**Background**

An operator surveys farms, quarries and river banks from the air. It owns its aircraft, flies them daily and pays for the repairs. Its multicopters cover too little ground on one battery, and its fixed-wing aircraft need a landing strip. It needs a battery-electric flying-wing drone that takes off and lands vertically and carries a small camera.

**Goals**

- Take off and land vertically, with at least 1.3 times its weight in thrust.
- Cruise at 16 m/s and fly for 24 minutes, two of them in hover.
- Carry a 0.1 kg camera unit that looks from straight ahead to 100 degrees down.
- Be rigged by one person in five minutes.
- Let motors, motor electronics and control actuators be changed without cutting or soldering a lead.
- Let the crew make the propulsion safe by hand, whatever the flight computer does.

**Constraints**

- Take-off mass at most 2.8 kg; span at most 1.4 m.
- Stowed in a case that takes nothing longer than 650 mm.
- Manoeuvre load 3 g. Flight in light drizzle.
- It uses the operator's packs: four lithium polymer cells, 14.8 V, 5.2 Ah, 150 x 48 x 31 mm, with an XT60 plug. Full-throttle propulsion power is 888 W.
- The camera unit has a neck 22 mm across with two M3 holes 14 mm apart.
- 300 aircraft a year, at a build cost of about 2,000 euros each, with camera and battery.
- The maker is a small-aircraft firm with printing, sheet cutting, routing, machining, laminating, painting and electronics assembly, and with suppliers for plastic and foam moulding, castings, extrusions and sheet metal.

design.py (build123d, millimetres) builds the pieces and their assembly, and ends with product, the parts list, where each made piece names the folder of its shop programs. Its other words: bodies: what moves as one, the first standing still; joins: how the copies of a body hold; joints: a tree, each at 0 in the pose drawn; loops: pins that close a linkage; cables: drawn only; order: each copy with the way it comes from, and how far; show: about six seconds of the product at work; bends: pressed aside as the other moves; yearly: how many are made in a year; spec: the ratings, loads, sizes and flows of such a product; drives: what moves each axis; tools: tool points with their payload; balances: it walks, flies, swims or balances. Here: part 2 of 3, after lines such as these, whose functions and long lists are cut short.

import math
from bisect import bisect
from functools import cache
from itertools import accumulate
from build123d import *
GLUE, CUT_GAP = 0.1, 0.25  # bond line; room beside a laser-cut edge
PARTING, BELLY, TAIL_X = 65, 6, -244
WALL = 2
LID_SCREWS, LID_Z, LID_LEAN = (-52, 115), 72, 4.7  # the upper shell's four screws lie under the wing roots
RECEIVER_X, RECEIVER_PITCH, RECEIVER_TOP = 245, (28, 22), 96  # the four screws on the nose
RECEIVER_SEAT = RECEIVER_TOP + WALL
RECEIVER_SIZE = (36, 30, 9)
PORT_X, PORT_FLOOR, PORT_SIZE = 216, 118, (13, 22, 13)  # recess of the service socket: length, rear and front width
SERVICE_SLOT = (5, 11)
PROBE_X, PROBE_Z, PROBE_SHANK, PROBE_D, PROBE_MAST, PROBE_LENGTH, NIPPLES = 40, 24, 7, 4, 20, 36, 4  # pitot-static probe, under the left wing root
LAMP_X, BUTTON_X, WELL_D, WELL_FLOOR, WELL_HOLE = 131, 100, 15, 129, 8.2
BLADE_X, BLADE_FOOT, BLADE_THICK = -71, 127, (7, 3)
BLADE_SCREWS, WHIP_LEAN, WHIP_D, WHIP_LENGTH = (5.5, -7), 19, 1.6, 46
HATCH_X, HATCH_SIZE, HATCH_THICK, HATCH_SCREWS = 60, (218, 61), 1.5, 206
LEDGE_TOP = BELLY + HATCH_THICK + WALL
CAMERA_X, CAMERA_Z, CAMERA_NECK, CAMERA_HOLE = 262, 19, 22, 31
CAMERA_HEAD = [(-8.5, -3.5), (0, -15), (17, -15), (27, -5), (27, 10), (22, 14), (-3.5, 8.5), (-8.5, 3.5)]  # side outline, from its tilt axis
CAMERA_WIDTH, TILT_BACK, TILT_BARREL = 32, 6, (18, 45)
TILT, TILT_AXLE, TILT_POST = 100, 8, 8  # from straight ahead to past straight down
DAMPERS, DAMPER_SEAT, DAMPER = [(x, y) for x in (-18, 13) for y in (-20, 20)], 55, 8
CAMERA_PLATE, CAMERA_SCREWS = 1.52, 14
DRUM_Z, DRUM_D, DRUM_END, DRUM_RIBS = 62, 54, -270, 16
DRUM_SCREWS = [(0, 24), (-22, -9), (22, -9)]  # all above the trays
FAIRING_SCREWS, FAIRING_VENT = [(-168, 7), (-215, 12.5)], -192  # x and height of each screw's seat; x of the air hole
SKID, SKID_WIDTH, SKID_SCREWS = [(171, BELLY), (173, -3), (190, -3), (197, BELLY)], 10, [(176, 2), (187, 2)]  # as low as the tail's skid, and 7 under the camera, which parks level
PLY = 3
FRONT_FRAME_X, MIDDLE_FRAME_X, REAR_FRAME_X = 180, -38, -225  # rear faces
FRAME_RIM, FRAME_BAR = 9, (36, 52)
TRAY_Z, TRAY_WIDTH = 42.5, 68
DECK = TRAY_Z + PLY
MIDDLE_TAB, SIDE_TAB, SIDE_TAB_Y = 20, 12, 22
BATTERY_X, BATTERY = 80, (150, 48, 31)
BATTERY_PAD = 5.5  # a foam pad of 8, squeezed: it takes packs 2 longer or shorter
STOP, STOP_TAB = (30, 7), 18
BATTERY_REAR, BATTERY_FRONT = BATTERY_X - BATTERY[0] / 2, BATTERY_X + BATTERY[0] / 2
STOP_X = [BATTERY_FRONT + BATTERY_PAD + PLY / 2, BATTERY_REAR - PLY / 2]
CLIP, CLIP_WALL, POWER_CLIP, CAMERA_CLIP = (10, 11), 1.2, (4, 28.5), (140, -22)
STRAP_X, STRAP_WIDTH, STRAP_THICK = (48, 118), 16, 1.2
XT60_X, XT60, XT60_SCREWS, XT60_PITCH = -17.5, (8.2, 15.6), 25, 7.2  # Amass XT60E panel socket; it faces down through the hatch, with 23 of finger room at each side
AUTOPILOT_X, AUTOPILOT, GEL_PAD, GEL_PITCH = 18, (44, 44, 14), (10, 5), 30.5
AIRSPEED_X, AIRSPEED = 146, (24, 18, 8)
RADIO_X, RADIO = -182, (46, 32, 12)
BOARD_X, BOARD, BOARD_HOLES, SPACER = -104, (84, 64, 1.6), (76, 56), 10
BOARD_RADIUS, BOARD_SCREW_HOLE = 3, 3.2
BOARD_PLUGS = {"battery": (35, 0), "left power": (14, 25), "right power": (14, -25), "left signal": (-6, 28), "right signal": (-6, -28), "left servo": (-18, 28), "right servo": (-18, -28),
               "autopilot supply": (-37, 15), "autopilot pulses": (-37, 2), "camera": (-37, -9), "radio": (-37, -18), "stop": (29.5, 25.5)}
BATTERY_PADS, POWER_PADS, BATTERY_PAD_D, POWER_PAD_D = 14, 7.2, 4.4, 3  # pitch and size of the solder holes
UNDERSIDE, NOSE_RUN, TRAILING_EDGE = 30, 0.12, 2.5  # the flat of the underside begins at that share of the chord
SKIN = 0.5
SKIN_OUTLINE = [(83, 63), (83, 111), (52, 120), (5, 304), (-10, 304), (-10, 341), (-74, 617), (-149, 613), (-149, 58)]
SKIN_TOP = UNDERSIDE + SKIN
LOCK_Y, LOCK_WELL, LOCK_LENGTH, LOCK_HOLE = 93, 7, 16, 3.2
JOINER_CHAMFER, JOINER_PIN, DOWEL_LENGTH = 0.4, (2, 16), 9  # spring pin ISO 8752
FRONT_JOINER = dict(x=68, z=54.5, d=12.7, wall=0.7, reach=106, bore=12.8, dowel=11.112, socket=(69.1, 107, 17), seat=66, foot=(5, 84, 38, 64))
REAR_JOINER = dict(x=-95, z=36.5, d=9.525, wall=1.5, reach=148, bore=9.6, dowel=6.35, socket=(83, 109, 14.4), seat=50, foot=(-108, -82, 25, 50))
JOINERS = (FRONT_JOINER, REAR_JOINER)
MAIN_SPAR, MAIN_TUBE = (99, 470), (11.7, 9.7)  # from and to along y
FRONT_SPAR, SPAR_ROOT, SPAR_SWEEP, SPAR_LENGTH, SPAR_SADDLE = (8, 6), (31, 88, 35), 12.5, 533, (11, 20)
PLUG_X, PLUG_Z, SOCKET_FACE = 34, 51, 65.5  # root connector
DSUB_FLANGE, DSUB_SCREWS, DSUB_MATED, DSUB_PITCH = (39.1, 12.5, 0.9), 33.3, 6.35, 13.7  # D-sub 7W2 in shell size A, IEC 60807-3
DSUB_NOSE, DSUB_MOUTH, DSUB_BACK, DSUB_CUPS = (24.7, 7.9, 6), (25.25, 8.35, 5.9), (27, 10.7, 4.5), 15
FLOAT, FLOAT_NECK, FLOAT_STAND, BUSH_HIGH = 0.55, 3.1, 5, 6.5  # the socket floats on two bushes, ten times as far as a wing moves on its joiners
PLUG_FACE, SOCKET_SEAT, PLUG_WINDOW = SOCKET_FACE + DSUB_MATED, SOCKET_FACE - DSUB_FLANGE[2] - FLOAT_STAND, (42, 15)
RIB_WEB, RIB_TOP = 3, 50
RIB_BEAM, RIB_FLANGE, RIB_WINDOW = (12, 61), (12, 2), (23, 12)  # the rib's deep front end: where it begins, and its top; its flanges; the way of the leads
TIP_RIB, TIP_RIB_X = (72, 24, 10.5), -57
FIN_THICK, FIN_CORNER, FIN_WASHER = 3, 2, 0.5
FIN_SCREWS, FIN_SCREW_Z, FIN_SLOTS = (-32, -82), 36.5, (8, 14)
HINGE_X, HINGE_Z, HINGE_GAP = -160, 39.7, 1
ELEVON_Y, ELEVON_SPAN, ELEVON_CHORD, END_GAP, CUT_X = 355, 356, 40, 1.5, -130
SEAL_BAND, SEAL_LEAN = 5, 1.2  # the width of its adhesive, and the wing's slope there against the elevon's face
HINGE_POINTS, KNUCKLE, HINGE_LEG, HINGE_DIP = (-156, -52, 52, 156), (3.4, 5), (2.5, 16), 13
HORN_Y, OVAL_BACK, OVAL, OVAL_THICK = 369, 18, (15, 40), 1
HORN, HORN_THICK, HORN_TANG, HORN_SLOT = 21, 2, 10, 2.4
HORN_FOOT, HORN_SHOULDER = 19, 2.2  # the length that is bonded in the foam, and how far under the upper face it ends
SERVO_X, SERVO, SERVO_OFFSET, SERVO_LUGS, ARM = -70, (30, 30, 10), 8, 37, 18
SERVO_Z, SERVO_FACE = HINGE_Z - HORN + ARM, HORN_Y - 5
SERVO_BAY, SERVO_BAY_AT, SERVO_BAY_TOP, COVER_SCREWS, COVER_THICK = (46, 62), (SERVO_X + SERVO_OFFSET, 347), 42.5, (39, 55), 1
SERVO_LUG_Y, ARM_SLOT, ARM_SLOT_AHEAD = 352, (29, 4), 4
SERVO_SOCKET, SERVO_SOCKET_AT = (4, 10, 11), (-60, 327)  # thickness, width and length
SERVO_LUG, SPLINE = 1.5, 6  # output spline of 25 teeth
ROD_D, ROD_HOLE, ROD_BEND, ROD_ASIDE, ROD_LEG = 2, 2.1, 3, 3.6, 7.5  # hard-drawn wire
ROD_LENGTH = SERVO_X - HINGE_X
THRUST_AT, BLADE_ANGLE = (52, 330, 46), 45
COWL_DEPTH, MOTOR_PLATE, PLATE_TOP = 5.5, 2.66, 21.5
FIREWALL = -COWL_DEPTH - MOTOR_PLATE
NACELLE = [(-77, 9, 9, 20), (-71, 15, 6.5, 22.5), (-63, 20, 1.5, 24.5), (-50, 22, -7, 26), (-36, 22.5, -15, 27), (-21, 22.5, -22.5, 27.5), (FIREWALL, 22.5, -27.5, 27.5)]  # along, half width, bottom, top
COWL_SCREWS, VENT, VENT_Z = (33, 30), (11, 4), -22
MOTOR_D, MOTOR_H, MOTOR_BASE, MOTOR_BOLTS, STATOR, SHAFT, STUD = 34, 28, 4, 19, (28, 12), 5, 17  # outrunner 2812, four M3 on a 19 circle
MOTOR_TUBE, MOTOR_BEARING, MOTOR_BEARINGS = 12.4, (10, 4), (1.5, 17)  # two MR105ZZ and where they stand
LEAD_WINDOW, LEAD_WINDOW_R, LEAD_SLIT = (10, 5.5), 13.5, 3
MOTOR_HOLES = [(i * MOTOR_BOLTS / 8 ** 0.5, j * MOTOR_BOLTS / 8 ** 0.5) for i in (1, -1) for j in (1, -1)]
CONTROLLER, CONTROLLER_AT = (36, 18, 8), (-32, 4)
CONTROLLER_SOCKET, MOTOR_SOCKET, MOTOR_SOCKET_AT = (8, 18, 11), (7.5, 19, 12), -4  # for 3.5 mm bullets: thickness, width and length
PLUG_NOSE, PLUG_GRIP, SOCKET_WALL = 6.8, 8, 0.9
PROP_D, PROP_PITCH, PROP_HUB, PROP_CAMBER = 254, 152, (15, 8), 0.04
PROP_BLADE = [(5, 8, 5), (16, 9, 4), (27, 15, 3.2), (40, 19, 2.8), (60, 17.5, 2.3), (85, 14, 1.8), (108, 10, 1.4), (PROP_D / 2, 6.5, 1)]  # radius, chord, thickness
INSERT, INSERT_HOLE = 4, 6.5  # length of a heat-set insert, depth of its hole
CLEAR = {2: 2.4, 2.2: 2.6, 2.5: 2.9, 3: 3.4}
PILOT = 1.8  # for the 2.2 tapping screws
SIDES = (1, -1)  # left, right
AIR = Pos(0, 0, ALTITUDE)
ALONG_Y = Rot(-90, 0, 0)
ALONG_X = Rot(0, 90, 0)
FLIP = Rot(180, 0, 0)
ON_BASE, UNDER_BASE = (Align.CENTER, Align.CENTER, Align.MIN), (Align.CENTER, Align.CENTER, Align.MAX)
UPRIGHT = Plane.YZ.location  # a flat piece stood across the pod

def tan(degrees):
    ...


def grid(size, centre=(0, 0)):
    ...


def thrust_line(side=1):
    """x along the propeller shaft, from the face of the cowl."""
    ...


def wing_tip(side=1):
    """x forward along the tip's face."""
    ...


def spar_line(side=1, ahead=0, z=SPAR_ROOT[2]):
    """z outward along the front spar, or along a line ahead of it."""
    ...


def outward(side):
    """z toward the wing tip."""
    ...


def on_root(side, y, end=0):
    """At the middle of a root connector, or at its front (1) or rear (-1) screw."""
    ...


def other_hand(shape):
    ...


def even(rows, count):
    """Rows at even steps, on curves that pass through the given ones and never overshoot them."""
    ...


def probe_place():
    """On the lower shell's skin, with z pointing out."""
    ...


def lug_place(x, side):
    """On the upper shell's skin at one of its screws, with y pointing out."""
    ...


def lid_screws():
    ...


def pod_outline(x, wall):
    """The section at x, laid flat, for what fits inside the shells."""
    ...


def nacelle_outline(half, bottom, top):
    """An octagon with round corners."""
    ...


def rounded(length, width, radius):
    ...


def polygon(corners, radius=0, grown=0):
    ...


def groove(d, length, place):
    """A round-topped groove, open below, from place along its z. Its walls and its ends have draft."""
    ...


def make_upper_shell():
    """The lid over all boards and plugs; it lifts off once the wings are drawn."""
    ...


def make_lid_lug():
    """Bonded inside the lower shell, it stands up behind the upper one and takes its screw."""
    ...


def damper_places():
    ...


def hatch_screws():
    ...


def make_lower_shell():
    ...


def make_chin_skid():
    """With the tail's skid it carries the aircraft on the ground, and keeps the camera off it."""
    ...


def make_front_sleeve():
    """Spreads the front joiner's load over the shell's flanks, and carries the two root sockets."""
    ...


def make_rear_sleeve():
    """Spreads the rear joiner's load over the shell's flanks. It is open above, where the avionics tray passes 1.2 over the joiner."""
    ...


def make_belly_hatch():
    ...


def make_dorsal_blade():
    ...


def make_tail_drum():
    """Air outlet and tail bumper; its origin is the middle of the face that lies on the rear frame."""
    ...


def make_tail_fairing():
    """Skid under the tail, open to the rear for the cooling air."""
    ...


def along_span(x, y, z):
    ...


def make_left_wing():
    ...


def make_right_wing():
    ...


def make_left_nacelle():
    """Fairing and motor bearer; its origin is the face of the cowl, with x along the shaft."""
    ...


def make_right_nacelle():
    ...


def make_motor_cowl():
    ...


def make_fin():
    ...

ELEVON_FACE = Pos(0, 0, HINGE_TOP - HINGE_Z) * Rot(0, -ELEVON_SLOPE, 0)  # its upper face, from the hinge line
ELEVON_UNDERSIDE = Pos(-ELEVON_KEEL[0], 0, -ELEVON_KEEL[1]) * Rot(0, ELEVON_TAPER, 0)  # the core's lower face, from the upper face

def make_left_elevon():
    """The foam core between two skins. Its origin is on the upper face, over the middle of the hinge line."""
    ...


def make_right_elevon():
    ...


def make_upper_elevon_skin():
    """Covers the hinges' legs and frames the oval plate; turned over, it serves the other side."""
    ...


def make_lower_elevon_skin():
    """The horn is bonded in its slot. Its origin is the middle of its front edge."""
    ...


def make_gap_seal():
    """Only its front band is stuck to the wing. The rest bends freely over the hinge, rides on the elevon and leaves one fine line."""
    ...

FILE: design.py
@cache
def make_right_propeller():
    """Its origin is the motor's seat, with z forward. Seen from ahead it turns anticlockwise."""
    sections = []
    for radius, chord, thick in even(PROP_BLADE, 11):
        twist = min(math.degrees(math.atan(PROP_PITCH / (2 * math.pi * radius))), 4 + 0.9 * radius)
        place, arched = Plane.YZ.offset(radius) * Pos(0, PROP_HUB[1] / 2) * Rot(0, 0, twist), 4 / 3 * PROP_CAMBER * chord
        back, face = ([(chord / 2, 0), (chord / 2, arched + way * 0.65 * thick), (-chord / 6, arched + way * 0.65 * thick), (-chord / 2, way * 0.1)] for way in SIDES)
        sections.append(Face(place * Wire([Edge.make_bezier(*back), Edge.make_line(back[-1], face[-1]), Edge.make_bezier(*face[::-1])])))
    with BuildPart() as blade:
        loft(sections)
    with BuildPart() as propeller:
        Cylinder(PROP_HUB[0] / 2, PROP_HUB[1], align=ON_BASE)
        with PolarLocations(0, 2):
            add(blade.part)
        Cylinder(SHAFT / 2 + 0.03, 3 * PROP_HUB[1], mode=Mode.SUBTRACT)
    return propeller.part


def make_left_propeller():
    return other_hand(make_right_propeller())


def make_motor_bell():
    """Steel ring with its magnets, tapered cap with air windows, shaft and collar."""
    r, ring, skirt = MOTOR_D / 2, STATOR[0] / 2 + 0.25, MOTOR_BASE + 0.5
    with BuildPart() as bell:
        with BuildSketch(Plane.XZ):
            Polygon((ring, skirt), (r, skirt), (r, 13), (r - 1.2, 19), (10.5, MOTOR_H - 1.5), (8, MOTOR_H - 1.5), (8, MOTOR_H), (SHAFT / 2, MOTOR_H), (SHAFT / 2, MOTOR_H + STUD - 0.5),
                    (SHAFT / 2 - 0.5, MOTOR_H + STUD), (0, MOTOR_H + STUD), (0, 0.3), (3.5, 0.3), (3.5, 1.45), (SHAFT / 2, 1.45), (SHAFT / 2, 21.05), (3.5, 21.05), (3.5, 24), (10, 24), (ring, 18.5), align=None)
        revolve()
        with BuildSketch(Plane.XY.offset(skirt)):  # gaps between the 14 magnets
            with PolarLocations(ring, 14):
                Rectangle(2.4, 1)
        extrude(amount=STATOR[1] + 1, mode=Mode.SUBTRACT)
        with BuildSketch(Plane.XY.offset(20)):
            with PolarLocations(11.3, 6):
                SlotOverall(5.5, 2.6, rotation=90)
        extrude(amount=MOTOR_H, mode=Mode.SUBTRACT)
    return bell.part


def make_camera():
    """The gimbal's head with its lens. The origin is on the tilt axis."""
    with BuildPart() as head:
        with BuildSketch(Plane.XZ):
            Polygon(*CAMERA_HEAD, align=None)
        extrude(amount=CAMERA_WIDTH / 2, both=True)
        chamfer(head.edges().filter_by(Axis.Y, reverse=True), 3)
        with Locations(Pos(CAMERA_HEAD[3][0], 0, 2.5) * ALONG_X):
            Cylinder(6, 4)
            with Locations((0, 0, 2)):
                Cylinder(4.5, 2, mode=Mode.SUBTRACT)
            with GridLocations(9, 20, 2, 2):
                Cylinder(1.2, 1.2)  # screw heads of the front
        with Locations((TILT_POST / 2 + 0.5, 0, -TILT_POST / 2 - 2)):  # room for the post
            Box(20, TILT_POST + 0.2, 30, align=(Align.MAX, Align.CENTER, Align.MIN), mode=Mode.SUBTRACT)
        with Locations(ALONG_Y):
            Hole(TILT_AXLE / 2 + 0.03)
    return head.part


def make_camera_mount():
    """The gimbal's fixed part: neck, post, axle, and the barrels of the tilt motor and its far bearing. The origin is the top of the neck."""
    drop, (d, across) = CAMERA_TOP - CAMERA_Z, TILT_BARREL
    with BuildPart() as mount:
        Cylinder(CAMERA_NECK / 2, drop - 16, align=UNDER_BASE)
        with Locations(along_span(-TILT_BACK, 0, -drop)):
            Cylinder(d / 2, across)
            Cylinder(0.4 * d, across + 3)
            Cylinder(d / 2, CAMERA_WIDTH + 0.6, mode=Mode.SUBTRACT)
            Cylinder(TILT_AXLE / 2, across)
        with Locations((-TILT_BACK, 0, -drop)):
            Box(TILT_POST - 1, TILT_POST, drop / 2, align=ON_BASE)
        with GridLocations(0, CAMERA_SCREWS, 1, 2):
            Hole(1.5, 6)
    return mount.part


def make_wing_skin():
    """Closes the bays, spar grooves and cable channels from below."""
    with BuildPart() as skin:
        with BuildSketch():
            add(polygon(SKIN_OUTLINE, 3))
            with Locations(SERVO_BAY_AT):
                RectangleRounded(SERVO_BAY[0] + 0.6, SERVO_BAY[1] + 0.6, 3.5, mode=Mode.SUBTRACT)
        extrude(amount=SKIN / 2, both=True)
    return skin.part


@cache
def make_left_root_rib():
    """Ties both spars to the reamed sockets of the joiners, and carries the root plug. The front socket's mouth stops on the pod."""
    (rear, top), (width, thick), front = RIB_BEAM, RIB_FLANGE, FRONT_JOINER["x"]
    with BuildPart() as rib:
        with BuildSketch(Plane.XZ.offset(-LOCK_Y)):
            Polygon((REAR_JOINER["x"], SKIN_TOP), (front, SKIN_TOP), (front, top), (rear, top), (rear, RIB_TOP), (REAR_JOINER["x"], RIB_TOP), align=None)
            with Locations((-52, (SKIN_TOP + RIB_TOP) / 2)), GridLocations(22, 0, 3, 1):
                SlotOverall(15, 7, mode=Mode.SUBTRACT)
            with Locations((PLUG_X, PLUG_Z - 1)):
                RectangleRounded(*RIB_WINDOW, 4, mode=Mode.SUBTRACT)
        extrude(amount=RIB_WEB / 2, both=True)
        with Locations(*((rear, LOCK_Y + RIB_WEB / 2, z) for z in (SKIN_TOP, top - thick))):  # flanges: they take the thrust's moment from the spar to the lock screw
            Box(front - rear, width, thick, align=(Align.MIN, Align.MAX, Align.MIN))
        with Locations(spar_line()):
            Cylinder(SPAR_SADDLE[0] / 2, SPAR_SADDLE[1], align=ON_BASE)
        _, end, outside = REAR_JOINER["socket"]
        for place, across, length in ((spar_line(), *SPAR_SADDLE), (along_span(REAR_JOINER["x"], LOCK_Y, REAR_JOINER["z"]), outside, end - LOCK_Y)):
            with Locations(place):  # the cheeks of each spar's saddle run straight down to the skin
                Box(across, place.position.Z - SKIN_TOP, length, align=(Align.CENTER, Align.MIN, Align.MIN))
        with Locations(*(on_root(1, PLUG_FACE + DSUB_FLANGE[2], end) for end in SIDES)):
            Cylinder(2.7, LOCK_Y - PLUG_FACE - DSUB_FLANGE[2], align=ON_BASE)
            Cylinder(PILOT / 2, 10, align=ON_BASE, mode=Mode.SUBTRACT)
        for joiner in JOINERS:
            (start, end, outside), x, z, bore = joiner["socket"], joiner["x"], joiner["z"], joiner["bore"] / 2
            with Locations((x, LOCK_Y, z)):
                Cylinder(4.5, joiner["seat"] - z, align=ON_BASE)
            with Locations(along_span(x, start, z)):
                Cylinder(outside / 2, end - start, align=ON_BASE)
                Cylinder(bore, end - start, align=ON_BASE, mode=Mode.SUBTRACT)
                Cone(bore + 0.6, bore, 1, align=ON_BASE, mode=Mode.SUBTRACT)  # lead-in
            with Locations((x, LOCK_Y, joiner["seat"])):
                Hole(CLEAR[3] / 2, joiner["seat"] - z)
        split(bisect_by=Plane.XY.offset(SKIN_TOP))
        add([groove(FRONT_SPAR[0] + 2 * GLUE, 30, spar_line() * Pos(0, 0, -0.3)), groove(MAIN_TUBE[0] + 2 * GLUE, 20, along_span(REAR_JOINER["x"], MAIN_SPAR[0], REAR_JOINER["z"]))], mode=Mode.SUBTRACT)
    return rib.part


def make_right_root_rib():
    return other_hand(make_left_root_rib())


def make_tip_rib():
    """Carries the fin, and ties it to the front spar. The same piece serves both tips; its origin is the middle of its outer lower edge."""
    length, width, high = TIP_RIB
    pitch = FIN_SCREWS[0] - FIN_SCREWS[1]
    with BuildPart() as rib:
        with BuildSketch() as plan:
            Rectangle(length, width, align=(Align.CENTER, Align.MAX))
            with Locations((0, -width)):
                Rectangle(pitch - 14, 2 * width - 6, mode=Mode.SUBTRACT)
            fillet(plan.vertices(), 1.2)
        extrude(amount=high)
        spar = (wing_tip() * Pos(TIP_RIB_X, 0, SKIN_TOP)).inverse() * groove(FRONT_SPAR[0] + 3 * GLUE, SPAR_LENGTH + 0.5, spar_line())
        add([spar, spar.mirror(Plane.YZ)], mode=Mode.SUBTRACT)
        with Locations(along_span(0, 0, FIN_SCREW_Z - SKIN_TOP)), GridLocations(pitch, 0, 2, 1):
            Hole(2, INSERT_HOLE)
    return rib.part


def make_joiner(joiner):
    with BuildPart() as tube:
        with BuildSketch():
            Circle(joiner["d"] / 2)
            Circle(joiner["d"] / 2 - joiner["wall"], mode=Mode.SUBTRACT)
        extrude(amount=joiner["reach"], both=True)
        chamfer(tube.edges().filter_by(GeomType.CIRCLE).sort_by(SortBy.RADIUS)[-2:], JOINER_CHAMFER)
        with Locations(*(Pos(0, 0, side * LOCK_Y) * Rot(90, 0, 0) for side in SIDES)):  # upper wall only: the lower one keeps its strength
            Cylinder(LOCK_HOLE / 2, joiner["d"], align=ON_BASE, mode=Mode.SUBTRACT)
        with Locations(ALONG_X):  # the pin that centres it and keeps its holes up lies in the plane that bending leaves unstressed
            Hole(JOINER_PIN[0] / 2)
    return tube.part


def make_front_joiner():
    return make_joiner(FRONT_JOINER)


def make_rear_joiner():
    return make_joiner(REAR_JOINER)


def make_cross_dowel(joiner):
    """Bonded in a joiner. The lock screw draws it, and the joiner with it, tight against the top of the rib's socket."""
    with BuildPart() as dowel:
        Cylinder(joiner["dowel"] / 2, DOWEL_LENGTH)
        with Locations(Rot(90, 0, 0)):
            Hole(1.5)
    return dowel.part


def make_front_dowel():
    return make_cross_dowel(FRONT_JOINER)


def make_rear_dowel():
    return make_cross_dowel(REAR_JOINER)


def make_motor_plate():
    with BuildPart() as plate:
        with BuildSketch():
            add(nacelle_outline(*NACELLE[-1][1:]))
            with Locations((0, PLATE_TOP)):
                Rectangle(60, 20, align=(Align.CENTER, Align.MIN), mode=Mode.SUBTRACT)
            Circle(4, mode=Mode.SUBTRACT)
            with PolarLocations(MOTOR_BOLTS / 2, 4, 45):
                Circle(CLEAR[3] / 2, mode=Mode.SUBTRACT)
            with GridLocations(*COWL_SCREWS, 2, 2):
                Circle(3.1 / 2, mode=Mode.SUBTRACT)
            with Locations((0, VENT_Z)):
                SlotOverall(*VENT, mode=Mode.SUBTRACT)
            with PolarLocations(LEAD_WINDOW_R, 4):  # windows for the air and the phase leads
                SlotOverall(*LEAD_WINDOW, rotation=90, mode=Mode.SUBTRACT)
            with Locations((0, LEAD_WINDOW_R)):  # the leads are laid in from the edge, with their plug on
                Rectangle(LEAD_SLIT, PLATE_TOP, align=(Align.CENTER, Align.MIN), mode=Mode.SUBTRACT)
        extrude(amount=MOTOR_PLATE)
    return plate.part


def make_servo_frame():
    length, width = SERVO_BAY
    seat = SERVO_Z + SERVO_LUG / 2 - SKIN_TOP
    high, lugs = SERVO_BAY_TOP - SKIN_TOP, SERVO_LUG_Y - SERVO_BAY_AT[1]
    with BuildPart() as frame:
        with BuildSketch(Plane.XY.offset(seat + 0.5)):
            RectangleRounded(length, width, 3.5)
            RectangleRounded(length - 3, width - 3, 2, mode=Mode.SUBTRACT)
        extrude(amount=high - seat - 0.5)
        with BuildSketch(Plane.XY.offset(seat)):
            with Locations((0, lugs)), GridLocations(SERVO_LUGS + 1, 0, 2, 1):
                RectangleRounded(6.6, 8, 1)
        extrude(amount=high - seat)
        with GridLocations(*COVER_SCREWS, 2, 2):
            Cylinder(3.2, high, align=ON_BASE)
        with Locations(*grid(COVER_SCREWS), (SERVO_LUGS / 2, lugs), (-SERVO_LUGS / 2, lugs)):
            Cylinder(PILOT / 2, high, align=ON_BASE, mode=Mode.SUBTRACT)
    return frame.part


def make_servo_cover():
    with BuildPart() as cover:
        with BuildSketch():
            RectangleRounded(*SERVO_BAY, 3.5)
            with GridLocations(*COVER_SCREWS, 2, 2):
                Circle(CLEAR[2.2] / 2, mode=Mode.SUBTRACT)
            with Locations((ARM_SLOT_AHEAD - SERVO_OFFSET, HORN_Y - SERVO_BAY_AT[1])):
                SlotOverall(*ARM_SLOT, mode=Mode.SUBTRACT)
        extrude(amount=COVER_THICK / 2, both=True)
    return cover.part


def make_horn():
    """Its origin is the hinge line; the tang passes through the elevon to the oval plate."""
    def tang(along, deep):
        point = (ELEVON_FACE * Pos(along / 2 - OVAL_BACK, 0, -deep)).position
        return point.X, point.Z

    with BuildPart() as horn:
        with BuildSketch() as side:
            steps = [(HORN_FOOT, HORN_SHOULDER), (HORN_TANG, HORN_SHOULDER), (HORN_TANG, OVAL_THICK)]
            Polygon(tang(HORN_FOOT, 10.6), *(tang(*step) for step in steps), *(tang(-along, deep) for along, deep in steps[::-1]), tang(-HORN_FOOT, 5.6),
                    (-2, -HORN - 3.5), (3.2, -HORN - 3.5), (3.2, 3.2 - HORN), align=None)
            fillet(side.vertices().group_by(Axis.X)[-1], 2.5)
            with Locations((0, -HORN)):
                Circle(ROD_HOLE / 2, mode=Mode.SUBTRACT)
        extrude(amount=HORN_THICK / 2, both=True)
    return horn.part


def make_pushrod():
    with BuildPart() as rod:
        with BuildLine() as way:
            FilletPolyline((0, ROD_LEG), (0, 0), (-ROD_LENGTH, 0), (-ROD_LENGTH, ROD_LEG), radius=ROD_BEND)
        with BuildSketch(Plane.XZ.offset(-ROD_LEG)):
            Circle(ROD_D / 2)
        sweep(path=way.wire())
    return rod.part


# ---------------------------------------------------------------- cradle

def frame_outline(x, lower_window, floor=BELLY + WALL):
    """A frame that fits the shells at x, with a bar across it for the trays."""
    with BuildSketch() as windows:
        add(pod_outline(x, WALL + FRAME_RIM))
        with Locations((0, FRAME_BAR[1])):
            Rectangle(200, FRAME_BAR[1] - FRAME_BAR[0] if lower_window else 100, align=(Align.CENTER, Align.MAX), mode=Mode.SUBTRACT)
        with Locations((0, BELLY + WALL + FRAME_RIM)):
            Rectangle(200, 50, align=(Align.CENTER, Align.MAX), mode=Mode.SUBTRACT)
    with BuildSketch() as frame:
        add(pod_outline(x, WALL + CUT_GAP))
        with Locations((0, floor)):
            Rectangle(200, 50, align=(Align.CENTER, Align.MAX), mode=Mode.SUBTRACT)
        add(windows.faces(), mode=Mode.SUBTRACT)
    return frame.face()


def tab_slots(tabs):
    with BuildSketch() as slots:
        for y, width in tabs:
            with Locations((y, TRAY_Z + PLY / 2)):
                Rectangle(width + 2 * CUT_GAP, PLY + 2 * CUT_GAP)
    return slots.sketch


MIDDLE_TABS, SIDE_TABS = [(0, MIDDLE_TAB)], [(side * SIDE_TAB_Y, SIDE_TAB) for side in SIDES]


def make_front_frame():
    """Open above, so that the upper shell's leads lift out with it."""
    with BuildPart() as frame:
        with BuildSketch():
            add(frame_outline(FRONT_FRAME_X + PLY, True))
            add(tab_slots(MIDDLE_TABS), mode=Mode.SUBTRACT)
            with Locations((0, PARTING)):
                Rectangle(200, 100, align=(Align.CENTER, Align.MIN), mode=Mode.SUBTRACT)
        extrude(amount=PLY, dir=(0, 0, 1))
    return frame.part


def make_middle_frame():
    """Rear wall of the battery bay; it stands over the ledge of the hatch."""
    with BuildPart() as frame:
        with BuildSketch():
            add(frame_outline(MIDDLE_FRAME_X, False, LEDGE_TOP + CUT_GAP))
            add(tab_slots(MIDDLE_TABS + SIDE_TABS), mode=Mode.SUBTRACT)
            with Locations((0, 27)):
                SlotOverall(90, 18, mode=Mode.SUBTRACT)  # for the cooling air
        extrude(amount=PLY, dir=(0, 0, 1))
    return frame.part


def make_rear_frame():
    with BuildPart() as frame:
        with BuildSketch():
            add(pod_outline(REAR_FRAME_X, WALL + GLUE))
            add(tab_slots(SIDE_TABS), mode=Mode.SUBTRACT)
            with Locations((0, DRUM_Z)):
                Circle(14, mode=Mode.SUBTRACT)
                with Locations(*DRUM_SCREWS):
                    Circle(CLEAR[3] / 2, mode=Mode.SUBTRACT)
                with Locations((0, 38)):
                    SlotOverall(42, 16, mode=Mode.SUBTRACT)
        extrude(amount=PLY, dir=(0, 0, 1))
    return frame.part


def tray_outline(rear, front, tabs):
    with BuildSketch() as tray:
        with Locations(((rear + front) / 2, 0)):
            Rectangle(front - rear, TRAY_WIDTH)
            for y, width in tabs:
                with Locations((0, y)):
                    Rectangle(front - rear + 2 * PLY, width)
    return tray.face()


def make_battery_tray():
    with BuildPart() as tray:
        with BuildSketch():
            add(tray_outline(MIDDLE_FRAME_X + PLY, FRONT_FRAME_X, MIDDLE_TABS))
            with Locations(*((x, side * (BATTERY[1] / 2 + 1.3)) for x in STRAP_X for side in SIDES)):
                Rectangle(STRAP_WIDTH + 1, 3, mode=Mode.SUBTRACT)
            with Locations((sum(STRAP_X) / 2, 0)):
                RectangleRounded(44, 44, 8, mode=Mode.SUBTRACT)
            with Locations(*((x, 0) for x in STOP_X)):
                Rectangle(PLY + 2 * CUT_GAP, STOP_TAB + 2 * CUT_GAP, mode=Mode.SUBTRACT)
            with Locations((XT60_X, 0)):
                Rectangle(XT60[1] + 2 * CUT_GAP, XT60[0] + 2 * CUT_GAP, mode=Mode.SUBTRACT)
                with GridLocations(XT60_SCREWS, 0, 2, 1):
                    Circle(CLEAR[2.5] / 2, mode=Mode.SUBTRACT)
        extrude(amount=PLY)
    return tray.part


def make_battery_stop():
    """One at each end of the pack: in hover it hangs on the rear one, and the front one carries the pad."""
    with BuildPart() as stop:
        with BuildSketch():
            Rectangle(*STOP, align=(Align.CENTER, Align.MAX))
            Rectangle(STOP_TAB, PLY, align=(Align.CENTER, Align.MIN))
        extrude(amount=PLY / 2, both=True)
    return stop.part


def make_avionics_tray():
    with BuildPart() as tray:
        with BuildSketch():
            add(tray_outline(REAR_FRAME_X + PLY, MIDDLE_FRAME_X, SIDE_TABS))
            with Locations((BOARD_X, 0)):
                RectangleRounded(BOARD_HOLES[0] + 16, BOARD_HOLES[1] - 16, 8, mode=Mode.SUBTRACT)
                with GridLocations(*BOARD_HOLES, 2, 2):
                    Circle(CLEAR[3] / 2, mode=Mode.SUBTRACT)
        extrude(amount=PLY)
    return tray.part


def make_camera_plate():
    rear, front = DAMPERS[0][0], DAMPERS[-1][0]
    with BuildPart() as plate:
        with BuildSketch():
            with Locations(((rear + front) / 2, 0)):
                RectangleRounded(front - rear + 10, 2 * DAMPERS[-1][1] + 10, 5)
            with Locations(*DAMPERS, *((0, side * CAMERA_SCREWS / 2) for side in SIDES)):
                Circle(CLEAR[3] / 2, mode=Mode.SUBTRACT)
        extrude(amount=CAMERA_PLATE)
    return plate.part


def make_power_board():
    with BuildPart() as board:
        with BuildSketch():
            RectangleRounded(*BOARD[:2], BOARD_RADIUS)
            with GridLocations(*BOARD_HOLES, 2, 2):
                Circle(BOARD_SCREW_HOLE / 2, mode=Mode.SUBTRACT)
            with Locations(BOARD_PLUGS["battery"]), GridLocations(0, BATTERY_PADS, 1, 2):
                Circle(BATTERY_PAD_D / 2, mode=Mode.SUBTRACT)
            with Locations(BOARD_PLUGS["left power"], BOARD_PLUGS["right power"]), GridLocations(POWER_PADS, 0, 2, 1):
                Circle(POWER_PAD_D / 2, mode=Mode.SUBTRACT)
        extrude(amount=BOARD[2])
    return board.part


# ---------------------------------------------------------------- bought units

def make_tube(outside, inside, length):
    with BuildPart() as tube:
        with BuildSketch():
            Circle(outside / 2)
            Circle(inside / 2, mode=Mode.SUBTRACT)
        extrude(amount=length)
    return tube.part


def make_motor_base():
    with BuildPart() as base:
        with BuildSketch():
            Circle(15)
            with PolarLocations(15, 4):
                Circle(5.2, mode=Mode.SUBTRACT)  # open between the four arms
            with PolarLocations(MOTOR_BOLTS / 2, 4, 45):
                Circle(1.5, mode=Mode.SUBTRACT)
        extrude(amount=MOTOR_BASE)
        Cylinder(MOTOR_TUBE / 2, MOTOR_BEARINGS[1] + MOTOR_BEARING[1], align=ON_BASE)
        Cylinder(4.2, MOTOR_H, align=ON_BASE, mode=Mode.SUBTRACT)
        with Locations(*((0, 0, z) for z in (0, *MOTOR_BEARINGS))):
            Cylinder(MOTOR_BEARING[0] / 2, MOTOR_BEARING[1], align=ON_BASE, mode=Mode.SUBTRACT)
    return base.part


def make_motor_windings():
    with BuildPart() as stator:
        with Locations((0, 0, MOTOR_BASE + 2 + STATOR[1] / 2)):
            Cylinder(STATOR[0] / 2, STATOR[1])
            Cylinder(STATOR[0] / 2 - 1, STATOR[1] + 3)  # the coils stand out at both ends
            Cylinder(MOTOR_TUBE / 2, MOTOR_H, mode=Mode.SUBTRACT)
            with PolarLocations(STATOR[0] / 2 - 2, 12, 15):
                Box(8, 1.1, MOTOR_H, mode=Mode.SUBTRACT)  # between the 12 coils
    return stator.part


def make_lead_grommet():
    """Lines the motor plate's upper window; its flange lies behind the plate."""
    length, width = LEAD_WINDOW
    with BuildPart() as grommet:
        with BuildSketch():
            SlotOverall(length + 2, width + 2)
        extrude(amount=-1)
        with BuildSketch():
            SlotOverall(length + 0.2, width + 0.2)
        extrude(amount=MOTOR_PLATE)
        with BuildSketch():
            SlotOverall(length - 2, width - 2)
        extrude(amount=MOTOR_PLATE, both=True, mode=Mode.SUBTRACT)
    return grommet.part


def make_box_unit(size, radius):
    """A cased module that stands on z = 0."""
    with BuildPart() as unit:
        with BuildSketch():
            RectangleRounded(*size[:2], radius)
        extrude(amount=size[2])
        chamfer(unit.edges().group_by(Axis.Z)[-1], radius / 3)
    return unit.part


def make_receiver():
    with BuildPart() as unit:
        with BuildSketch():
            RectangleRounded(*RECEIVER_SIZE[:2], 3)
        extrude(amount=-RECEIVER_SIZE[2])
        with GridLocations(*RECEIVER_PITCH, 2, 2):
            Hole(1, 5)
    return unit.part


def make_servo_case():
    """Its origin is where the output leaves the case, along y."""
    length, high, thick = SERVO
    with BuildPart() as case:
        with Locations((SERVO_OFFSET, -high / 2, 0)):
            Box(length, high, thick)
        fillet(case.edges().filter_by(Axis.Y), 1)
        with BuildSketch():
            with Locations((SERVO_OFFSET, SERVO_LUG_Y - SERVO_FACE)):
                SlotCenterToCenter(SERVO_LUGS, 6)
                with GridLocations(SERVO_LUGS, 0, 2, 1):
                    Circle(CLEAR[2.2] / 2, mode=Mode.SUBTRACT)
        extrude(amount=SERVO_LUG / 2, both=True)
        with Locations(ALONG_Y):
            Hole(SPLINE / 2 + 0.03, 5)
    return case.part


def make_servo_output():
    with BuildPart() as output:
        with Locations(ALONG_Y):
            Cylinder(SPLINE / 2, 9)
    return output.part


def make_servo_arm():
    face = HORN_Y - SERVO_FACE
    with BuildPart() as arm:
        with BuildSketch(Plane.XZ.offset(-face)):
            Polygon((-3, 0), (-2.6, -ARM), (2.6, -ARM), (3, 0), align=None)
            with Locations((0, -ARM)):
                Circle(2.6)
                Circle(ROD_HOLE / 2, mode=Mode.SUBTRACT)
        extrude(amount=HORN_THICK / 2, both=True)
        with Locations(along_span(0, 0.5, 0)):
            Cylinder(4.2, face + 0.5, align=ON_BASE)
            Cylinder(2.2, face + 1.5, align=ON_BASE)  # head of its screw
            Cylinder(SPLINE / 2, 4, align=ON_BASE, mode=Mode.SUBTRACT)
    return arm.part


def make_hinge_fork():
    d, width = KNUCKLE
    with BuildPart() as fork:
        with Locations(ALONG_Y):
            Cylinder(d / 2, width)
        with Locations(Rot(0, 90 + HINGE_DIP, 0)):
            Box(HINGE_LEG[0], width, 2.4, align=ON_BASE)
            Cylinder(HINGE_LEG[0] / 2 - 0.02, HINGE_LEG[1], align=ON_BASE)
        with Locations(ALONG_Y):
            Cylinder(d / 2 + 0.1, 2.6, mode=Mode.SUBTRACT)
            Cylinder(0.6, width)  # pin
    return fork.part


def make_hinge_tongue():
    with BuildPart() as tongue:
        with Locations(ALONG_Y):
            Cylinder(KNUCKLE[0] / 2, 2.48)
        with Locations(Rot(0, -90 - HINGE_DIP, 0)):
            Cylinder(HINGE_LEG[0] / 2 - 0.02, HINGE_LEG[1], align=ON_BASE)
        with Locations(ALONG_Y):
            Cylinder(0.63, KNUCKLE[1], mode=Mode.SUBTRACT)
    return tongue.part


def d_outline(length, width, grown=0):
    """The D of a D-sub: its ends lean by 10 degrees."""
    half, lean = length / 2 + grown, (width / 2 + grown) * tan(10)
    return polygon([(-half + lean, -width / 2 - grown), (half - lean, -width / 2 - grown), (half + lean, width / 2 + grown), (-half - lean, width / 2 + grown)], 2.6 + grown)


def dsub_body(hole):
    """Flange, rear shell and solder cups; they lie under z = 0."""
    with BuildPart() as body:
        with BuildSketch():
            RectangleRounded(*DSUB_FLANGE[:2], 1)
            with GridLocations(DSUB_SCREWS, 0, 2, 1):
                Circle(hole / 2, mode=Mode.SUBTRACT)
        extrude(amount=-DSUB_FLANGE[2])
        extrude(rounded(*DSUB_BACK[:2], 3), -DSUB_FLANGE[2] - DSUB_BACK[2])
        with GridLocations(DSUB_PITCH, 0, 2, 1):
            Cylinder(2.6, DSUB_CUPS, align=UNDER_BASE)
        Box(7, 4.5, DSUB_CUPS - 4, align=UNDER_BASE)  # the five signal contacts
    return body.part


def make_power_socket():
    with BuildPart() as socket:
        add(dsub_body(FLOAT_NECK + 2 * FLOAT))
        extrude(d_outline(*DSUB_NOSE[:2]), DSUB_NOSE[2])
        with Locations((0, 0, DSUB_NOSE[2])), GridLocations(DSUB_PITCH, 0, 2, 1):
            Hole(1.8, DSUB_NOSE[2])
    return socket.part


def make_power_plug():
    with BuildPart() as plug:
        add(dsub_body(3))
        extrude(d_outline(*DSUB_MOUTH[:2], 0.4), DSUB_MOUTH[2])
        extrude(d_outline(*DSUB_MOUTH[:2]), DSUB_MOUTH[2], mode=Mode.SUBTRACT)
        with GridLocations(DSUB_PITCH, 0, 2, 1):
            Cylinder(1.8, DSUB_MOUTH[2] - 0.5, align=ON_BASE)
    return plug.part


def make_float_bush():
    """Swaged into the socket's flange, which slides between its two collars."""
    neck, top = FLOAT_NECK / 2, FLOAT_STAND + DSUB_FLANGE[2] + 0.05
    with BuildPart() as bush:
        with BuildSketch(Plane.XZ):
            Polygon((1.15, 0), (2.5, 0), (2.5, FLOAT_STAND), (neck, FLOAT_STAND), (neck, top), (2.5, top), (2.5, BUSH_HIGH), (1.15, BUSH_HIGH), align=None)
        revolve()
    return bush.part


def keyed(size, less=0):
    """A connector's outline: the two cut corners let it in one way only."""
    half, long = size[0] / 2 - less, size[1] / 2 - less
    cut = half / 2
    return polygon([(-half, -long), (half, -long), (half, long - cut), (half - cut, long), (cut - half, long), (-half, long - cut)])


def make_lead_socket(size):
    """Its mouth lies on z = 0."""
    with BuildPart() as socket:
        Box(*size, align=UNDER_BASE)
        extrude(keyed(size, SOCKET_WALL), -PLUG_NOSE - 0.2, mode=Mode.SUBTRACT)
    return socket.part


def make_lead_plug(size):
    with BuildPart() as plug:
        extrude(keyed(size), PLUG_GRIP)
        extrude(keyed(size, SOCKET_WALL - 0.01), -PLUG_NOSE)
    return plug.part


CONTROLLER_MOUTH = Pos(-CONTROLLER[0] / 2, 0, CONTROLLER_SOCKET[0] / 2) * ALONG_X
MOTOR_MOUTH = Pos(MOTOR_SOCKET_AT, 0, CONTROLLER[2] + MOTOR_SOCKET[0] / 2) * Rot(0, -90, 0)


def make_speed_controller():
    """With its plug at the rear end, and the motor's socket on top."""
    with BuildPart() as unit:
        add(make_box_unit(CONTROLLER, 2))
        add(CONTROLLER_MOUTH * make_lead_plug(CONTROLLER_SOCKET))
        add(MOTOR_MOUTH * make_lead_socket(MOTOR_SOCKET))
    return unit.part


def make_battery_socket():
    """Amass XT60E panel socket; its flange stands on z = 0."""
    with BuildPart() as socket:
        extrude(Pos(0, 0, -9) * keyed(XT60), 18)
        with BuildSketch():
            SlotCenterToCenter(XT60_SCREWS, XT60[0], rotation=90)
            with GridLocations(0, XT60_SCREWS, 1, 2):
                Circle(CLEAR[2.5] / 2, mode=Mode.SUBTRACT)
        extrude(amount=2.5)
        extrude(Pos(0, 0, 2) * keyed(XT60, SOCKET_WALL), 7, mode=Mode.SUBTRACT)
    return socket.part

def make_battery_plug():
    with BuildPart() as plug:
        extrude(keyed(XT60), 9)
        extrude(keyed(XT60, SOCKET_WALL - 0.01), -PLUG_NOSE)
    return plug.part


def make_battery():
    with BuildPart() as pack:
        Box(*BATTERY, align=UNDER_BASE)
        fillet(pack.edges().filter_by(Axis.X), 2)
    return pack.part


def make_strap():
    with BuildPart() as strap:
        with BuildSketch(Plane.YZ):
            with Locations((0, (PLY - BATTERY[2]) / 2)):
                RectangleRounded(BATTERY[1] + 2 * STRAP_THICK, BATTERY[2] + PLY + 2 * STRAP_THICK, STRAP_THICK)
                Rectangle(BATTERY[1], BATTERY[2] + PLY, mode=Mode.SUBTRACT)
        extrude(amount=STRAP_WIDTH / 2, both=True)
    return strap.part


def make_panel_unit(cap):
    """Push button or signal lamp in an M8 x 0.75 barrel; its bezel stands on z = 0."""
    with BuildPart() as unit:
        with BuildSketch(Plane.XZ):
            Polygon((0, -14), (3.4, -14), (3.4, -9), (4, -9), (4, 0), (5.5, 0), (5.5, 1), (4.8, 1.6), (3.5, 1.6), (3.2, cap), (0, cap), align=None)
        revolve()
    return unit.part


def make_air_port():
    """Pitot-static probe. Its flange stands on z = 0; the mouth and the ring of static holes lead to one nipple each."""
    with BuildPart() as probe:
        Cylinder(PROBE_SHANK / 2 + 2, 1, align=ON_BASE)
        Cylinder(PROBE_SHANK / 2, 3, align=UNDER_BASE)
        with GridLocations(NIPPLES, 0, 2, 1):
            Cylinder(1.1, 9, align=UNDER_BASE)
        with BuildLine() as way:
            FilletPolyline((0, 0, 1), (0, 0, PROBE_MAST), (PROBE_LENGTH, 0, PROBE_MAST), radius=6)
        with BuildSketch(Plane.XY.offset(1)):
            Circle(PROBE_D / 2)
        sweep(path=way.wire())
        chamfer(probe.edges().sort_by(Axis.X)[-1], 0.9)
        with Locations(Pos(PROBE_LENGTH, 0, PROBE_MAST) * ALONG_X):
            Hole(0.75, 2 * PROBE_D)
        with Locations(*(Pos(PROBE_LENGTH - 4 * PROBE_D, 0, PROBE_MAST) * Rot(turn, 0, 0) for turn in (45, 135))):
            Cylinder(0.35, 2 * PROBE_D, mode=Mode.SUBTRACT)
    return probe.part


def make_service_socket():
    """USB Type-C receptacle, sealed; its flange lies under z = 0."""
    with BuildPart() as socket:
        extrude(Pos(0, 0, -8) * rounded(SERVICE_SLOT[0] - GLUE, SERVICE_SLOT[1] - GLUE, 2), 8 + WALL + 0.5)
        extrude(rounded(SERVICE_SLOT[0] + 4, SERVICE_SLOT[1] + 4, 3), -1.5)
        with BuildSketch(Plane.XY.offset(WALL + 0.5)):
            SlotOverall(8.34, 2.56, rotation=90)
            Rectangle(0.7, 6.7, mode=Mode.SUBTRACT)
        extrude(amount=-6.2, mode=Mode.SUBTRACT)
    return socket.part


def make_joiner_pin():
    d, length = JOINER_PIN
    with BuildPart() as spring_pin:
        Cylinder(d / 2, length)
        chamfer(spring_pin.edges().filter_by(GeomType.CIRCLE), 0.2)
        Hole(0.3 * d)
        Box(0.12 * d, d, length, align=(Align.CENTER, Align.MAX, Align.CENTER), mode=Mode.SUBTRACT)
    return spring_pin.part


def make_cable_clip():
    length, size = CLIP
    with BuildPart() as clip:
        with BuildSketch(Plane.YZ.shift_origin((0, 0, size / 2))):
            RectangleRounded(size, size, 1)
            RectangleRounded(size - 2 * CLIP_WALL, size - 2 * CLIP_WALL, 1, mode=Mode.SUBTRACT)
            Rectangle(1, size, align=(Align.CENTER, Align.MIN), mode=Mode.SUBTRACT)
        extrude(amount=length / 2, both=True)
    return clip.part


def make_whip():
    with BuildPart() as whip:
        Cylinder(WHIP_D / 2 + 0.1, WHIP_LENGTH - 2, align=ON_BASE)
    return whip.part


def make_damper():
    with BuildPart() as damper:
        Cylinder(4, DAMPER, align=ON_BASE)
        Cylinder(1.5, INSERT, align=UNDER_BASE)
        with Locations((0, 0, DAMPER)):
            Hole(1.5, 5.5)
    return damper.part


def make_hexagon(across, high, thread):
    """Nut or spacer."""
    with BuildPart() as nut:
        with BuildSketch():
            RegularPolygon(across / 2, 6, major_radius=False)
            Circle(thread / 2, mode=Mode.SUBTRACT)
        extrude(amount=high)
    return nut.part


def make_propeller_nut():
    with BuildPart() as nut:
        add(make_hexagon(8, 4.7, SHAFT))
        with Locations((0, 0, 4.7)):
            Cone(3.75, 3.2, 1.5, align=ON_BASE)
        Hole(SHAFT / 2)
    return nut.part


@cache
def make_cap_screw(d, length):
    head, key = {2: (3.8, 1.5), 2.5: (4.5, 2), 3: (5.5, 2.5)}[d]
    with BuildPart() as screw:
        Cylinder(head / 2, d, align=ON_BASE)
        chamfer(screw.edges().group_by(Axis.Z)[-1], d / 12)
        Cylinder(d / 2, length, align=UNDER_BASE)
        with BuildSketch(Plane.XY.offset(d)):
            RegularPolygon(key / 2, 6, major_radius=False)
        extrude(amount=-0.55 * d, mode=Mode.SUBTRACT)
    return screw.part


@cache
def make_button_screw(length):
    with BuildPart() as screw:
        with BuildSketch(Plane.XZ):
            Polygon((0, -length), (1.15, -length), (1.5, 0.35 - length), (1.5, 0), (2.85, 0), (2.85, 0.3), (2.3, 1.05), (1.3, 1.65), (0, 1.65), align=None)
        revolve()
        with BuildSketch(Plane.XY.offset(1.65)):
            RegularPolygon(1, 6, major_radius=False)
        extrude(amount=-1.1, mode=Mode.SUBTRACT)
    return screw.part


@cache
def make_tapping_screw(length):
    with BuildPart() as screw:
        with BuildSketch(Plane.XZ):
            Polygon((0, -length), (0.2, -length), (1.1, 1.8 - length), (1.1, 0), (2.1, 0), (2.1, 1.05), (1.4, 1.8), (0, 1.8), align=None)
        revolve()
        with Locations((0, 0, 1.8)):
            Box(2, 0.5, 1.8, mode=Mode.SUBTRACT)
            Box(0.5, 2, 1.8, mode=Mode.SUBTRACT)
    return screw.part


@cache
def make_insert(d):
    with BuildPart() as insert:
        Cylinder(d / 2 + 0.5, INSERT, align=UNDER_BASE)
        Hole(d / 2)
    return insert.part


# ---------------------------------------------------------------- places

def at(x, y, z):
    return AIR * Pos(x, y, z)


def handed(side):
    """Turns a piece of the left wing over for the right one."""
    return Rot(90 - side * 90, 0, 0)


def on_shaft(side, along, y=0, z=0):
    return AIR * thrust_line(side) * Pos(along, y, z) * UPRIGHT


def on_hinge(side, y):
    return at(HINGE_X, side * y, HINGE_Z)


def on_servo(side):
    return at(SERVO_X, side * SERVO_FACE, SERVO_Z) * handed(side)


def on_rod(side):
    return at(SERVO_X, side * (HORN_Y - ROD_ASIDE), SERVO_Z - ARM) * handed(side)


def on_fin(side, x, out):
    return AIR * wing_tip(side) * Pos(x, side * out, FIN_SCREW_Z) * outward(side)


def on_elevon(side):
    return on_hinge(side, ELEVON_Y) * ELEVON_FACE


def on_controller(side):
    return AIR * thrust_line(side) * Pos(CONTROLLER_AT[0], 0, CONTROLLER_AT[1])


def on_servo_socket(side):
    return at(SERVO_SOCKET_AT[0], side * SERVO_SOCKET_AT[1], SERVO_BAY_TOP - SERVO_SOCKET[0] / 2) * ALONG_X


PROP_SEAT = MOTOR_H - COWL_DEPTH
BOARD_Z = DECK + SPACER
CAMERA_TOP = DAMPER_SEAT + DAMPER
BAY_X, BAY_Y = SERVO_BAY_AT
ON_SOCKET = at(XT60_X, 0, TRAY_Z) * Rot(0, 0, 90) * FLIP
ON_TILT = at(CAMERA_X - TILT_BACK, 0, CAMERA_Z)
BOARD_SCREWS = grid(BOARD_HOLES, (BOARD_X, 0))

if __name__ == "__main__":
    assembly = Compound(children=[
        AIR * make_lower_shell(),  # Lower shell-1
        AIR * make_upper_shell(),  # Upper shell-1
        *[AIR * lug_place(x, s) * make_lid_lug() for s in SIDES for x in LID_SCREWS],  # Lid lug
        *[AIR * place * Pos(0, 0, -WALL - 2 * GLUE) * make_insert(3) for place in lid_screws()],  # Lid insert
        *[AIR * place * make_button_screw(6) for place in lid_screws()],  # Lid screw
        at(HATCH_X, 0, BELLY) * make_belly_hatch(),  # Belly hatch-1
        *[at(x, y, BELLY + HATCH_THICK) * FLIP * make_insert(3) for x, y in hatch_screws()],  # Hatch insert
        *[at(x, y, BELLY) * FLIP * make_button_screw(6) for x, y in hatch_screws()],  # Hatch screw
        AIR * make_tail_fairing(),  # Tail fairing-1
        *[at(x, 0, z) * FLIP * make_tapping_screw(9.5) for x, z in FAIRING_SCREWS],  # Fairing screw
        AIR * make_chin_skid(),  # Chin skid-1
        *[at(x, 0, z) * FLIP * make_tapping_screw(9.5) for x, z in SKID_SCREWS],  # Skid screw
        at(REAR_FRAME_X, 0, DRUM_Z) * make_tail_drum(),  # Tail drum-1
        *[at(REAR_FRAME_X, y, DRUM_Z + z) * ALONG_X * make_insert(3) for y, z in DRUM_SCREWS],  # Drum insert
        *[at(REAR_FRAME_X + PLY, y, DRUM_Z + z) * ALONG_X * make_button_screw(8) for y, z in DRUM_SCREWS],  # Drum screw
        at(BLADE_X, 0, BLADE_FOOT) * make_dorsal_blade(),  # Dorsal blade-1
        at(BLADE_X, 0, BLADE_FOOT) * Rot(0, -WHIP_LEAN, 0) * Pos(0, 0, 1) * make_whip(),  # Antenna-1
        *[at(BLADE_X + x, 0, BLADE_FOOT - WALL) * FLIP * make_tapping_screw(9.5) for x in BLADE_SCREWS],  # Blade screw
        at(RECEIVER_X, 0, RECEIVER_TOP) * make_receiver(),  # Satellite receiver-1
        *[at(x, y, RECEIVER_SEAT) * make_cap_screw(2, 6) for x, y in grid(RECEIVER_PITCH, (RECEIVER_X, 0))],  # Receiver screw
        at(PORT_X, 0, PORT_FLOOR - WALL) * make_service_socket(),  # Service socket-1
        AIR * probe_place() * make_air_port(),  # Air port-1
        at(BUTTON_X, 0, WELL_FLOOR) * make_panel_unit(3),  # Arming button-1
        at(LAMP_X, 0, WELL_FLOOR) * make_panel_unit(2.4),  # Status lamp-1
        *[at(x, 0, WELL_FLOOR - WALL) * FLIP * make_hexagon(13, 4, 8) for x in (BUTTON_X, LAMP_X)],  # Panel nut
        ON_TILT * make_camera(),  # Camera-1
        at(CAMERA_X, 0, CAMERA_TOP) * make_camera_mount(),  # Camera mount-1
        at(CAMERA_X, 0, CAMERA_TOP) * make_camera_plate(),  # Camera plate-1
        *[at(x, y, DAMPER_SEAT) * make_insert(3) for x, y in damper_places()],  # Damper insert
        *[at(x, y, DAMPER_SEAT) * make_damper() for x, y in damper_places()],  # Camera damper
        *[at(x, y, CAMERA_TOP + CAMERA_PLATE) * make_button_screw(6) for x, y in damper_places()],  # Damper screw
        *[at(CAMERA_X, s * CAMERA_SCREWS / 2, CAMERA_TOP + CAMERA_PLATE) * make_button_screw(6) for s in SIDES],  # Camera screw
        at(FRONT_FRAME_X, 0, 0) * UPRIGHT * make_front_frame(),  # Front frame-1
        at(MIDDLE_FRAME_X, 0, 0) * UPRIGHT * make_middle_frame(),  # Middle frame-1
        at(REAR_FRAME_X, 0, 0) * UPRIGHT * make_rear_frame(),  # Rear frame-1
        at(0, 0, TRAY_Z) * make_battery_tray(),  # Battery tray-1
        at(0, 0, TRAY_Z) * make_avionics_tray(),  # Avionics tray-1
        *[at(x, 0, TRAY_Z) * UPRIGHT * make_battery_stop() for x in STOP_X],  # Battery stop
        at(BATTERY_FRONT, 0, TRAY_Z - STOP[1] / 2) * UPRIGHT * make_box_unit((*STOP, BATTERY_PAD), 1),  # Battery pad-1
        *[at(x, y, DECK) * make_cable_clip() for x, y in (*((POWER_CLIP[0], s * POWER_CLIP[1]) for s in SIDES), CAMERA_CLIP)],  # Cable clip
        at(BATTERY_X, 0, TRAY_Z) * make_battery(),  # Battery-1
        *[at(x, 0, TRAY_Z) * make_strap() for x in STRAP_X],  # Battery strap
        ON_SOCKET * make_battery_socket(),  # Battery socket-1
        ON_SOCKET * Pos(0, 0, 9) * make_battery_plug(),  # Battery plug-1
        *[ON_SOCKET * Pos(0, s * XT60_SCREWS / 2, 2.5) * make_cap_screw(2.5, 8) for s in SIDES],  # Socket screw
        *[ON_SOCKET * Pos(0, s * XT60_SCREWS / 2, -PLY) * FLIP * make_hexagon(5, 2, 2.5) for s in SIDES],  # Socket nut
        at(BOARD_X, 0, BOARD_Z) * make_power_board(),  # Power board-1
        *[at(x, y, DECK) * make_hexagon(5.5, SPACER, 3) for x, y in BOARD_SCREWS],  # Board spacer
        *[at(x, y, TRAY_Z) * FLIP * make_button_screw(8) for x, y in BOARD_SCREWS],  # Spacer screw
        *[at(x, y, BOARD_Z + BOARD[2]) * make_button_screw(6) for x, y in BOARD_SCREWS],  # Board screw
        *[at(x, y, DECK) * make_box_unit((GEL_PAD[0], *GEL_PAD), 1) for x, y in grid((GEL_PITCH, GEL_PITCH), (AUTOPILOT_X, 0))],  # Autopilot damper
        at(AUTOPILOT_X, 0, DECK + GEL_PAD[1]) * make_box_unit(AUTOPILOT, 4),  # Autopilot-1
        at(AIRSPEED_X, 0, DECK) * make_box_unit(AIRSPEED, 2),  # Airspeed sensor-1
        at(RADIO_X, 0, DECK) * make_box_unit(RADIO, 3),  # Radio-1
        AIR * make_front_sleeve(),  # Front sleeve-1
        AIR * make_rear_sleeve(),  # Rear sleeve-1
        at(FRONT_JOINER["x"], 0, FRONT_JOINER["z"]) * ALONG_Y * make_front_joiner(),  # Front joiner-1
        at(REAR_JOINER["x"], 0, REAR_JOINER["z"]) * ALONG_Y * make_rear_joiner(),  # Rear joiner-1
        *[at(j["x"], 0, j["z"]) * ALONG_X * make_joiner_pin() for j in JOINERS],  # Joiner pin
        *[at(FRONT_JOINER["x"], s * LOCK_Y, FRONT_JOINER["z"]) * ALONG_Y * make_front_dowel() for s in SIDES],  # Front dowel
        *[at(REAR_JOINER["x"], s * LOCK_Y, REAR_JOINER["z"]) * ALONG_Y * make_rear_dowel() for s in SIDES],  # Rear dowel
        *[AIR * on_root(s, SOCKET_FACE) * make_power_socket() for s in SIDES],  # Power socket
        *[AIR * on_root(s, SOCKET_SEAT, end) * make_float_bush() for s in SIDES for end in SIDES],  # Float bush
        *[AIR * on_root(s, SOCKET_SEAT + BUSH_HIGH, end) * make_tapping_screw(13) for s in SIDES for end in SIDES],  # Bush screw
        *[AIR * on_root(s, PLUG_FACE) * Rot(0, 180, 0) * make_power_plug() for s in SIDES],  # Power plug
        *[AIR * on_root(s, PLUG_FACE, end) * FLIP * make_tapping_screw(9.5) for s in SIDES for end in SIDES],  # Plug screw
        AIR * make_left_wing(),  # Left wing-1
        AIR * make_right_wing(),  # Right wing-1
        *[at(0, 0, UNDERSIDE + SKIN / 2) * handed(s) * make_wing_skin() for s in SIDES],  # Wing skin
        AIR * make_left_root_rib(),  # Left root rib-1
        AIR * make_right_root_rib(),  # Right root rib-1
        *[at(j["x"], s * LOCK_Y, j["seat"]) * make_cap_screw(3, LOCK_LENGTH) for s in SIDES for j in JOINERS],  # Lock screw
        *[at(REAR_JOINER["x"], s * MAIN_SPAR[0], REAR_JOINER["z"]) * outward(s) * make_tube(*MAIN_TUBE, MAIN_SPAR[1] - MAIN_SPAR[0]) for s in SIDES],  # Main spar
        *[AIR * spar_line(s) * make_tube(*FRONT_SPAR, SPAR_LENGTH) for s in SIDES],  # Front spar
        *[AIR * wing_tip(s) * Pos(TIP_RIB_X, 0, SKIN_TOP) * Rot(0, 0, 90 - s * 90) * make_tip_rib() for s in SIDES],  # Tip rib
        *[on_fin(s, x, 0) * make_insert(3) for s in SIDES for x in FIN_SCREWS],  # Fin insert
        *[AIR * wing_tip(s) * Pos(0, s * FIN_THICK / 2, 0) * Rot(90, 0, 0) * make_fin() for s in SIDES],  # Fin
        *[on_fin(s, x, FIN_THICK) * make_tube(7, 3.2, FIN_WASHER) for s in SIDES for x in FIN_SCREWS],  # Fin washer
        *[on_fin(s, x, FIN_THICK + FIN_WASHER) * make_button_screw(8) for s in SIDES for x in FIN_SCREWS],  # Fin screw
        AIR * thrust_line(1) * make_left_nacelle(),  # Left nacelle-1
        AIR * thrust_line(-1) * make_right_nacelle(),  # Right nacelle-1
        *[on_shaft(s, FIREWALL, y, z) * make_insert(2.5) for s in SIDES for y, z in grid(COWL_SCREWS)],  # Nacelle insert
        *[on_controller(s) * make_speed_controller() for s in SIDES],  # Speed controller
        *[on_controller(s) * CONTROLLER_MOUTH * make_lead_socket(CONTROLLER_SOCKET) for s in SIDES],  # Controller socket
        *[on_controller(s) * MOTOR_MOUTH * make_lead_plug(MOTOR_SOCKET) for s in SIDES],  # Motor plug
        *[on_shaft(s, FIREWALL) * make_motor_plate() for s in SIDES],  # Motor plate
        *[on_shaft(s, FIREWALL, 0, LEAD_WINDOW_R) * make_lead_grommet() for s in SIDES],  # Lead grommet
        *[AIR * thrust_line(s) * make_motor_cowl() for s in SIDES],  # Motor cowl
        *[on_shaft(s, -3, y, z) * make_cap_screw(2.5, 10) for s in SIDES for y, z in grid(COWL_SCREWS)],  # Cowl screw
        *[on_shaft(s, FIREWALL, y, z) * FLIP * make_button_screw(6) for s in SIDES for y, z in MOTOR_HOLES],  # Motor screw
        *[on_shaft(s, -COWL_DEPTH) * make_motor_base() for s in SIDES],  # Motor base
        *[on_shaft(s, -COWL_DEPTH) * make_motor_windings() for s in SIDES],  # Motor windings
        *[on_shaft(s, z - COWL_DEPTH) * make_tube(MOTOR_BEARING[0], SHAFT + 0.04, MOTOR_BEARING[1]) for s in SIDES for z in MOTOR_BEARINGS],  # Motor bearing
        *[on_shaft(s, -COWL_DEPTH) * make_motor_bell() for s in SIDES],  # Motor bell
        on_shaft(1, PROP_SEAT) * Rot(0, 0, -BLADE_ANGLE) * make_left_propeller(),  # Left propeller-1
        on_shaft(-1, PROP_SEAT) * Rot(0, 0, BLADE_ANGLE) * make_right_propeller(),  # Right propeller-1
        *[on_shaft(s, PROP_SEAT + PROP_HUB[1]) * make_tube(10, 5.3, 1) for s in SIDES],  # Propeller washer
        *[on_shaft(s, PROP_SEAT + PROP_HUB[1] + 1) * make_propeller_nut() for s in SIDES],  # Propeller nut
        *[at(BAY_X, s * BAY_Y, SKIN_TOP) * Rot(0, 0, 90 - s * 90) * make_servo_frame() for s in SIDES],  # Servo frame
        *[on_servo_socket(s) * make_lead_socket(SERVO_SOCKET) for s in SIDES],  # Servo socket
        *[on_servo_socket(s) * make_lead_plug(SERVO_SOCKET) for s in SIDES],  # Servo plug
        *[on_servo(s) * make_servo_case() for s in SIDES],  # Servo case
        *[on_servo(s) * make_servo_output() for s in SIDES],  # Servo output
        *[on_servo(s) * Rot(0, 90 - s * 90, 0) * make_servo_arm() for s in SIDES],  # Servo arm
        *[at(BAY_X + end * SERVO_LUGS / 2, s * SERVO_LUG_Y, SERVO_Z - SERVO_LUG / 2) * FLIP * make_tapping_screw(6.5) for s in SIDES for end in SIDES],  # Servo screw
        *[at(BAY_X, s * BAY_Y, SKIN_TOP - COVER_THICK / 2) * handed(s) * make_servo_cover() for s in SIDES],  # Servo cover
        *[at(x, s * y, SKIN_TOP - COVER_THICK) * FLIP * make_tapping_screw(6.5) for s in SIDES for x, y in grid(COVER_SCREWS, SERVO_BAY_AT)],  # Cover screw
        on_elevon(1) * make_left_elevon(),  # Left elevon-1
        on_elevon(-1) * make_right_elevon(),  # Right elevon-1
        *[on_elevon(s) * Pos(0, 0, -SKIN / 2) * handed(s) * make_upper_elevon_skin() for s in SIDES],  # Upper elevon skin
        *[on_elevon(s) * ELEVON_UNDERSIDE * Pos(0, 0, -SKIN / 2) * handed(s) * make_lower_elevon_skin() for s in SIDES],  # Lower elevon skin
        *[on_elevon(s) * Pos(0, 0, GLUE / 2) * Rot(0, -SEAL_LEAN, 0) * make_gap_seal() for s in SIDES],  # Gap seal
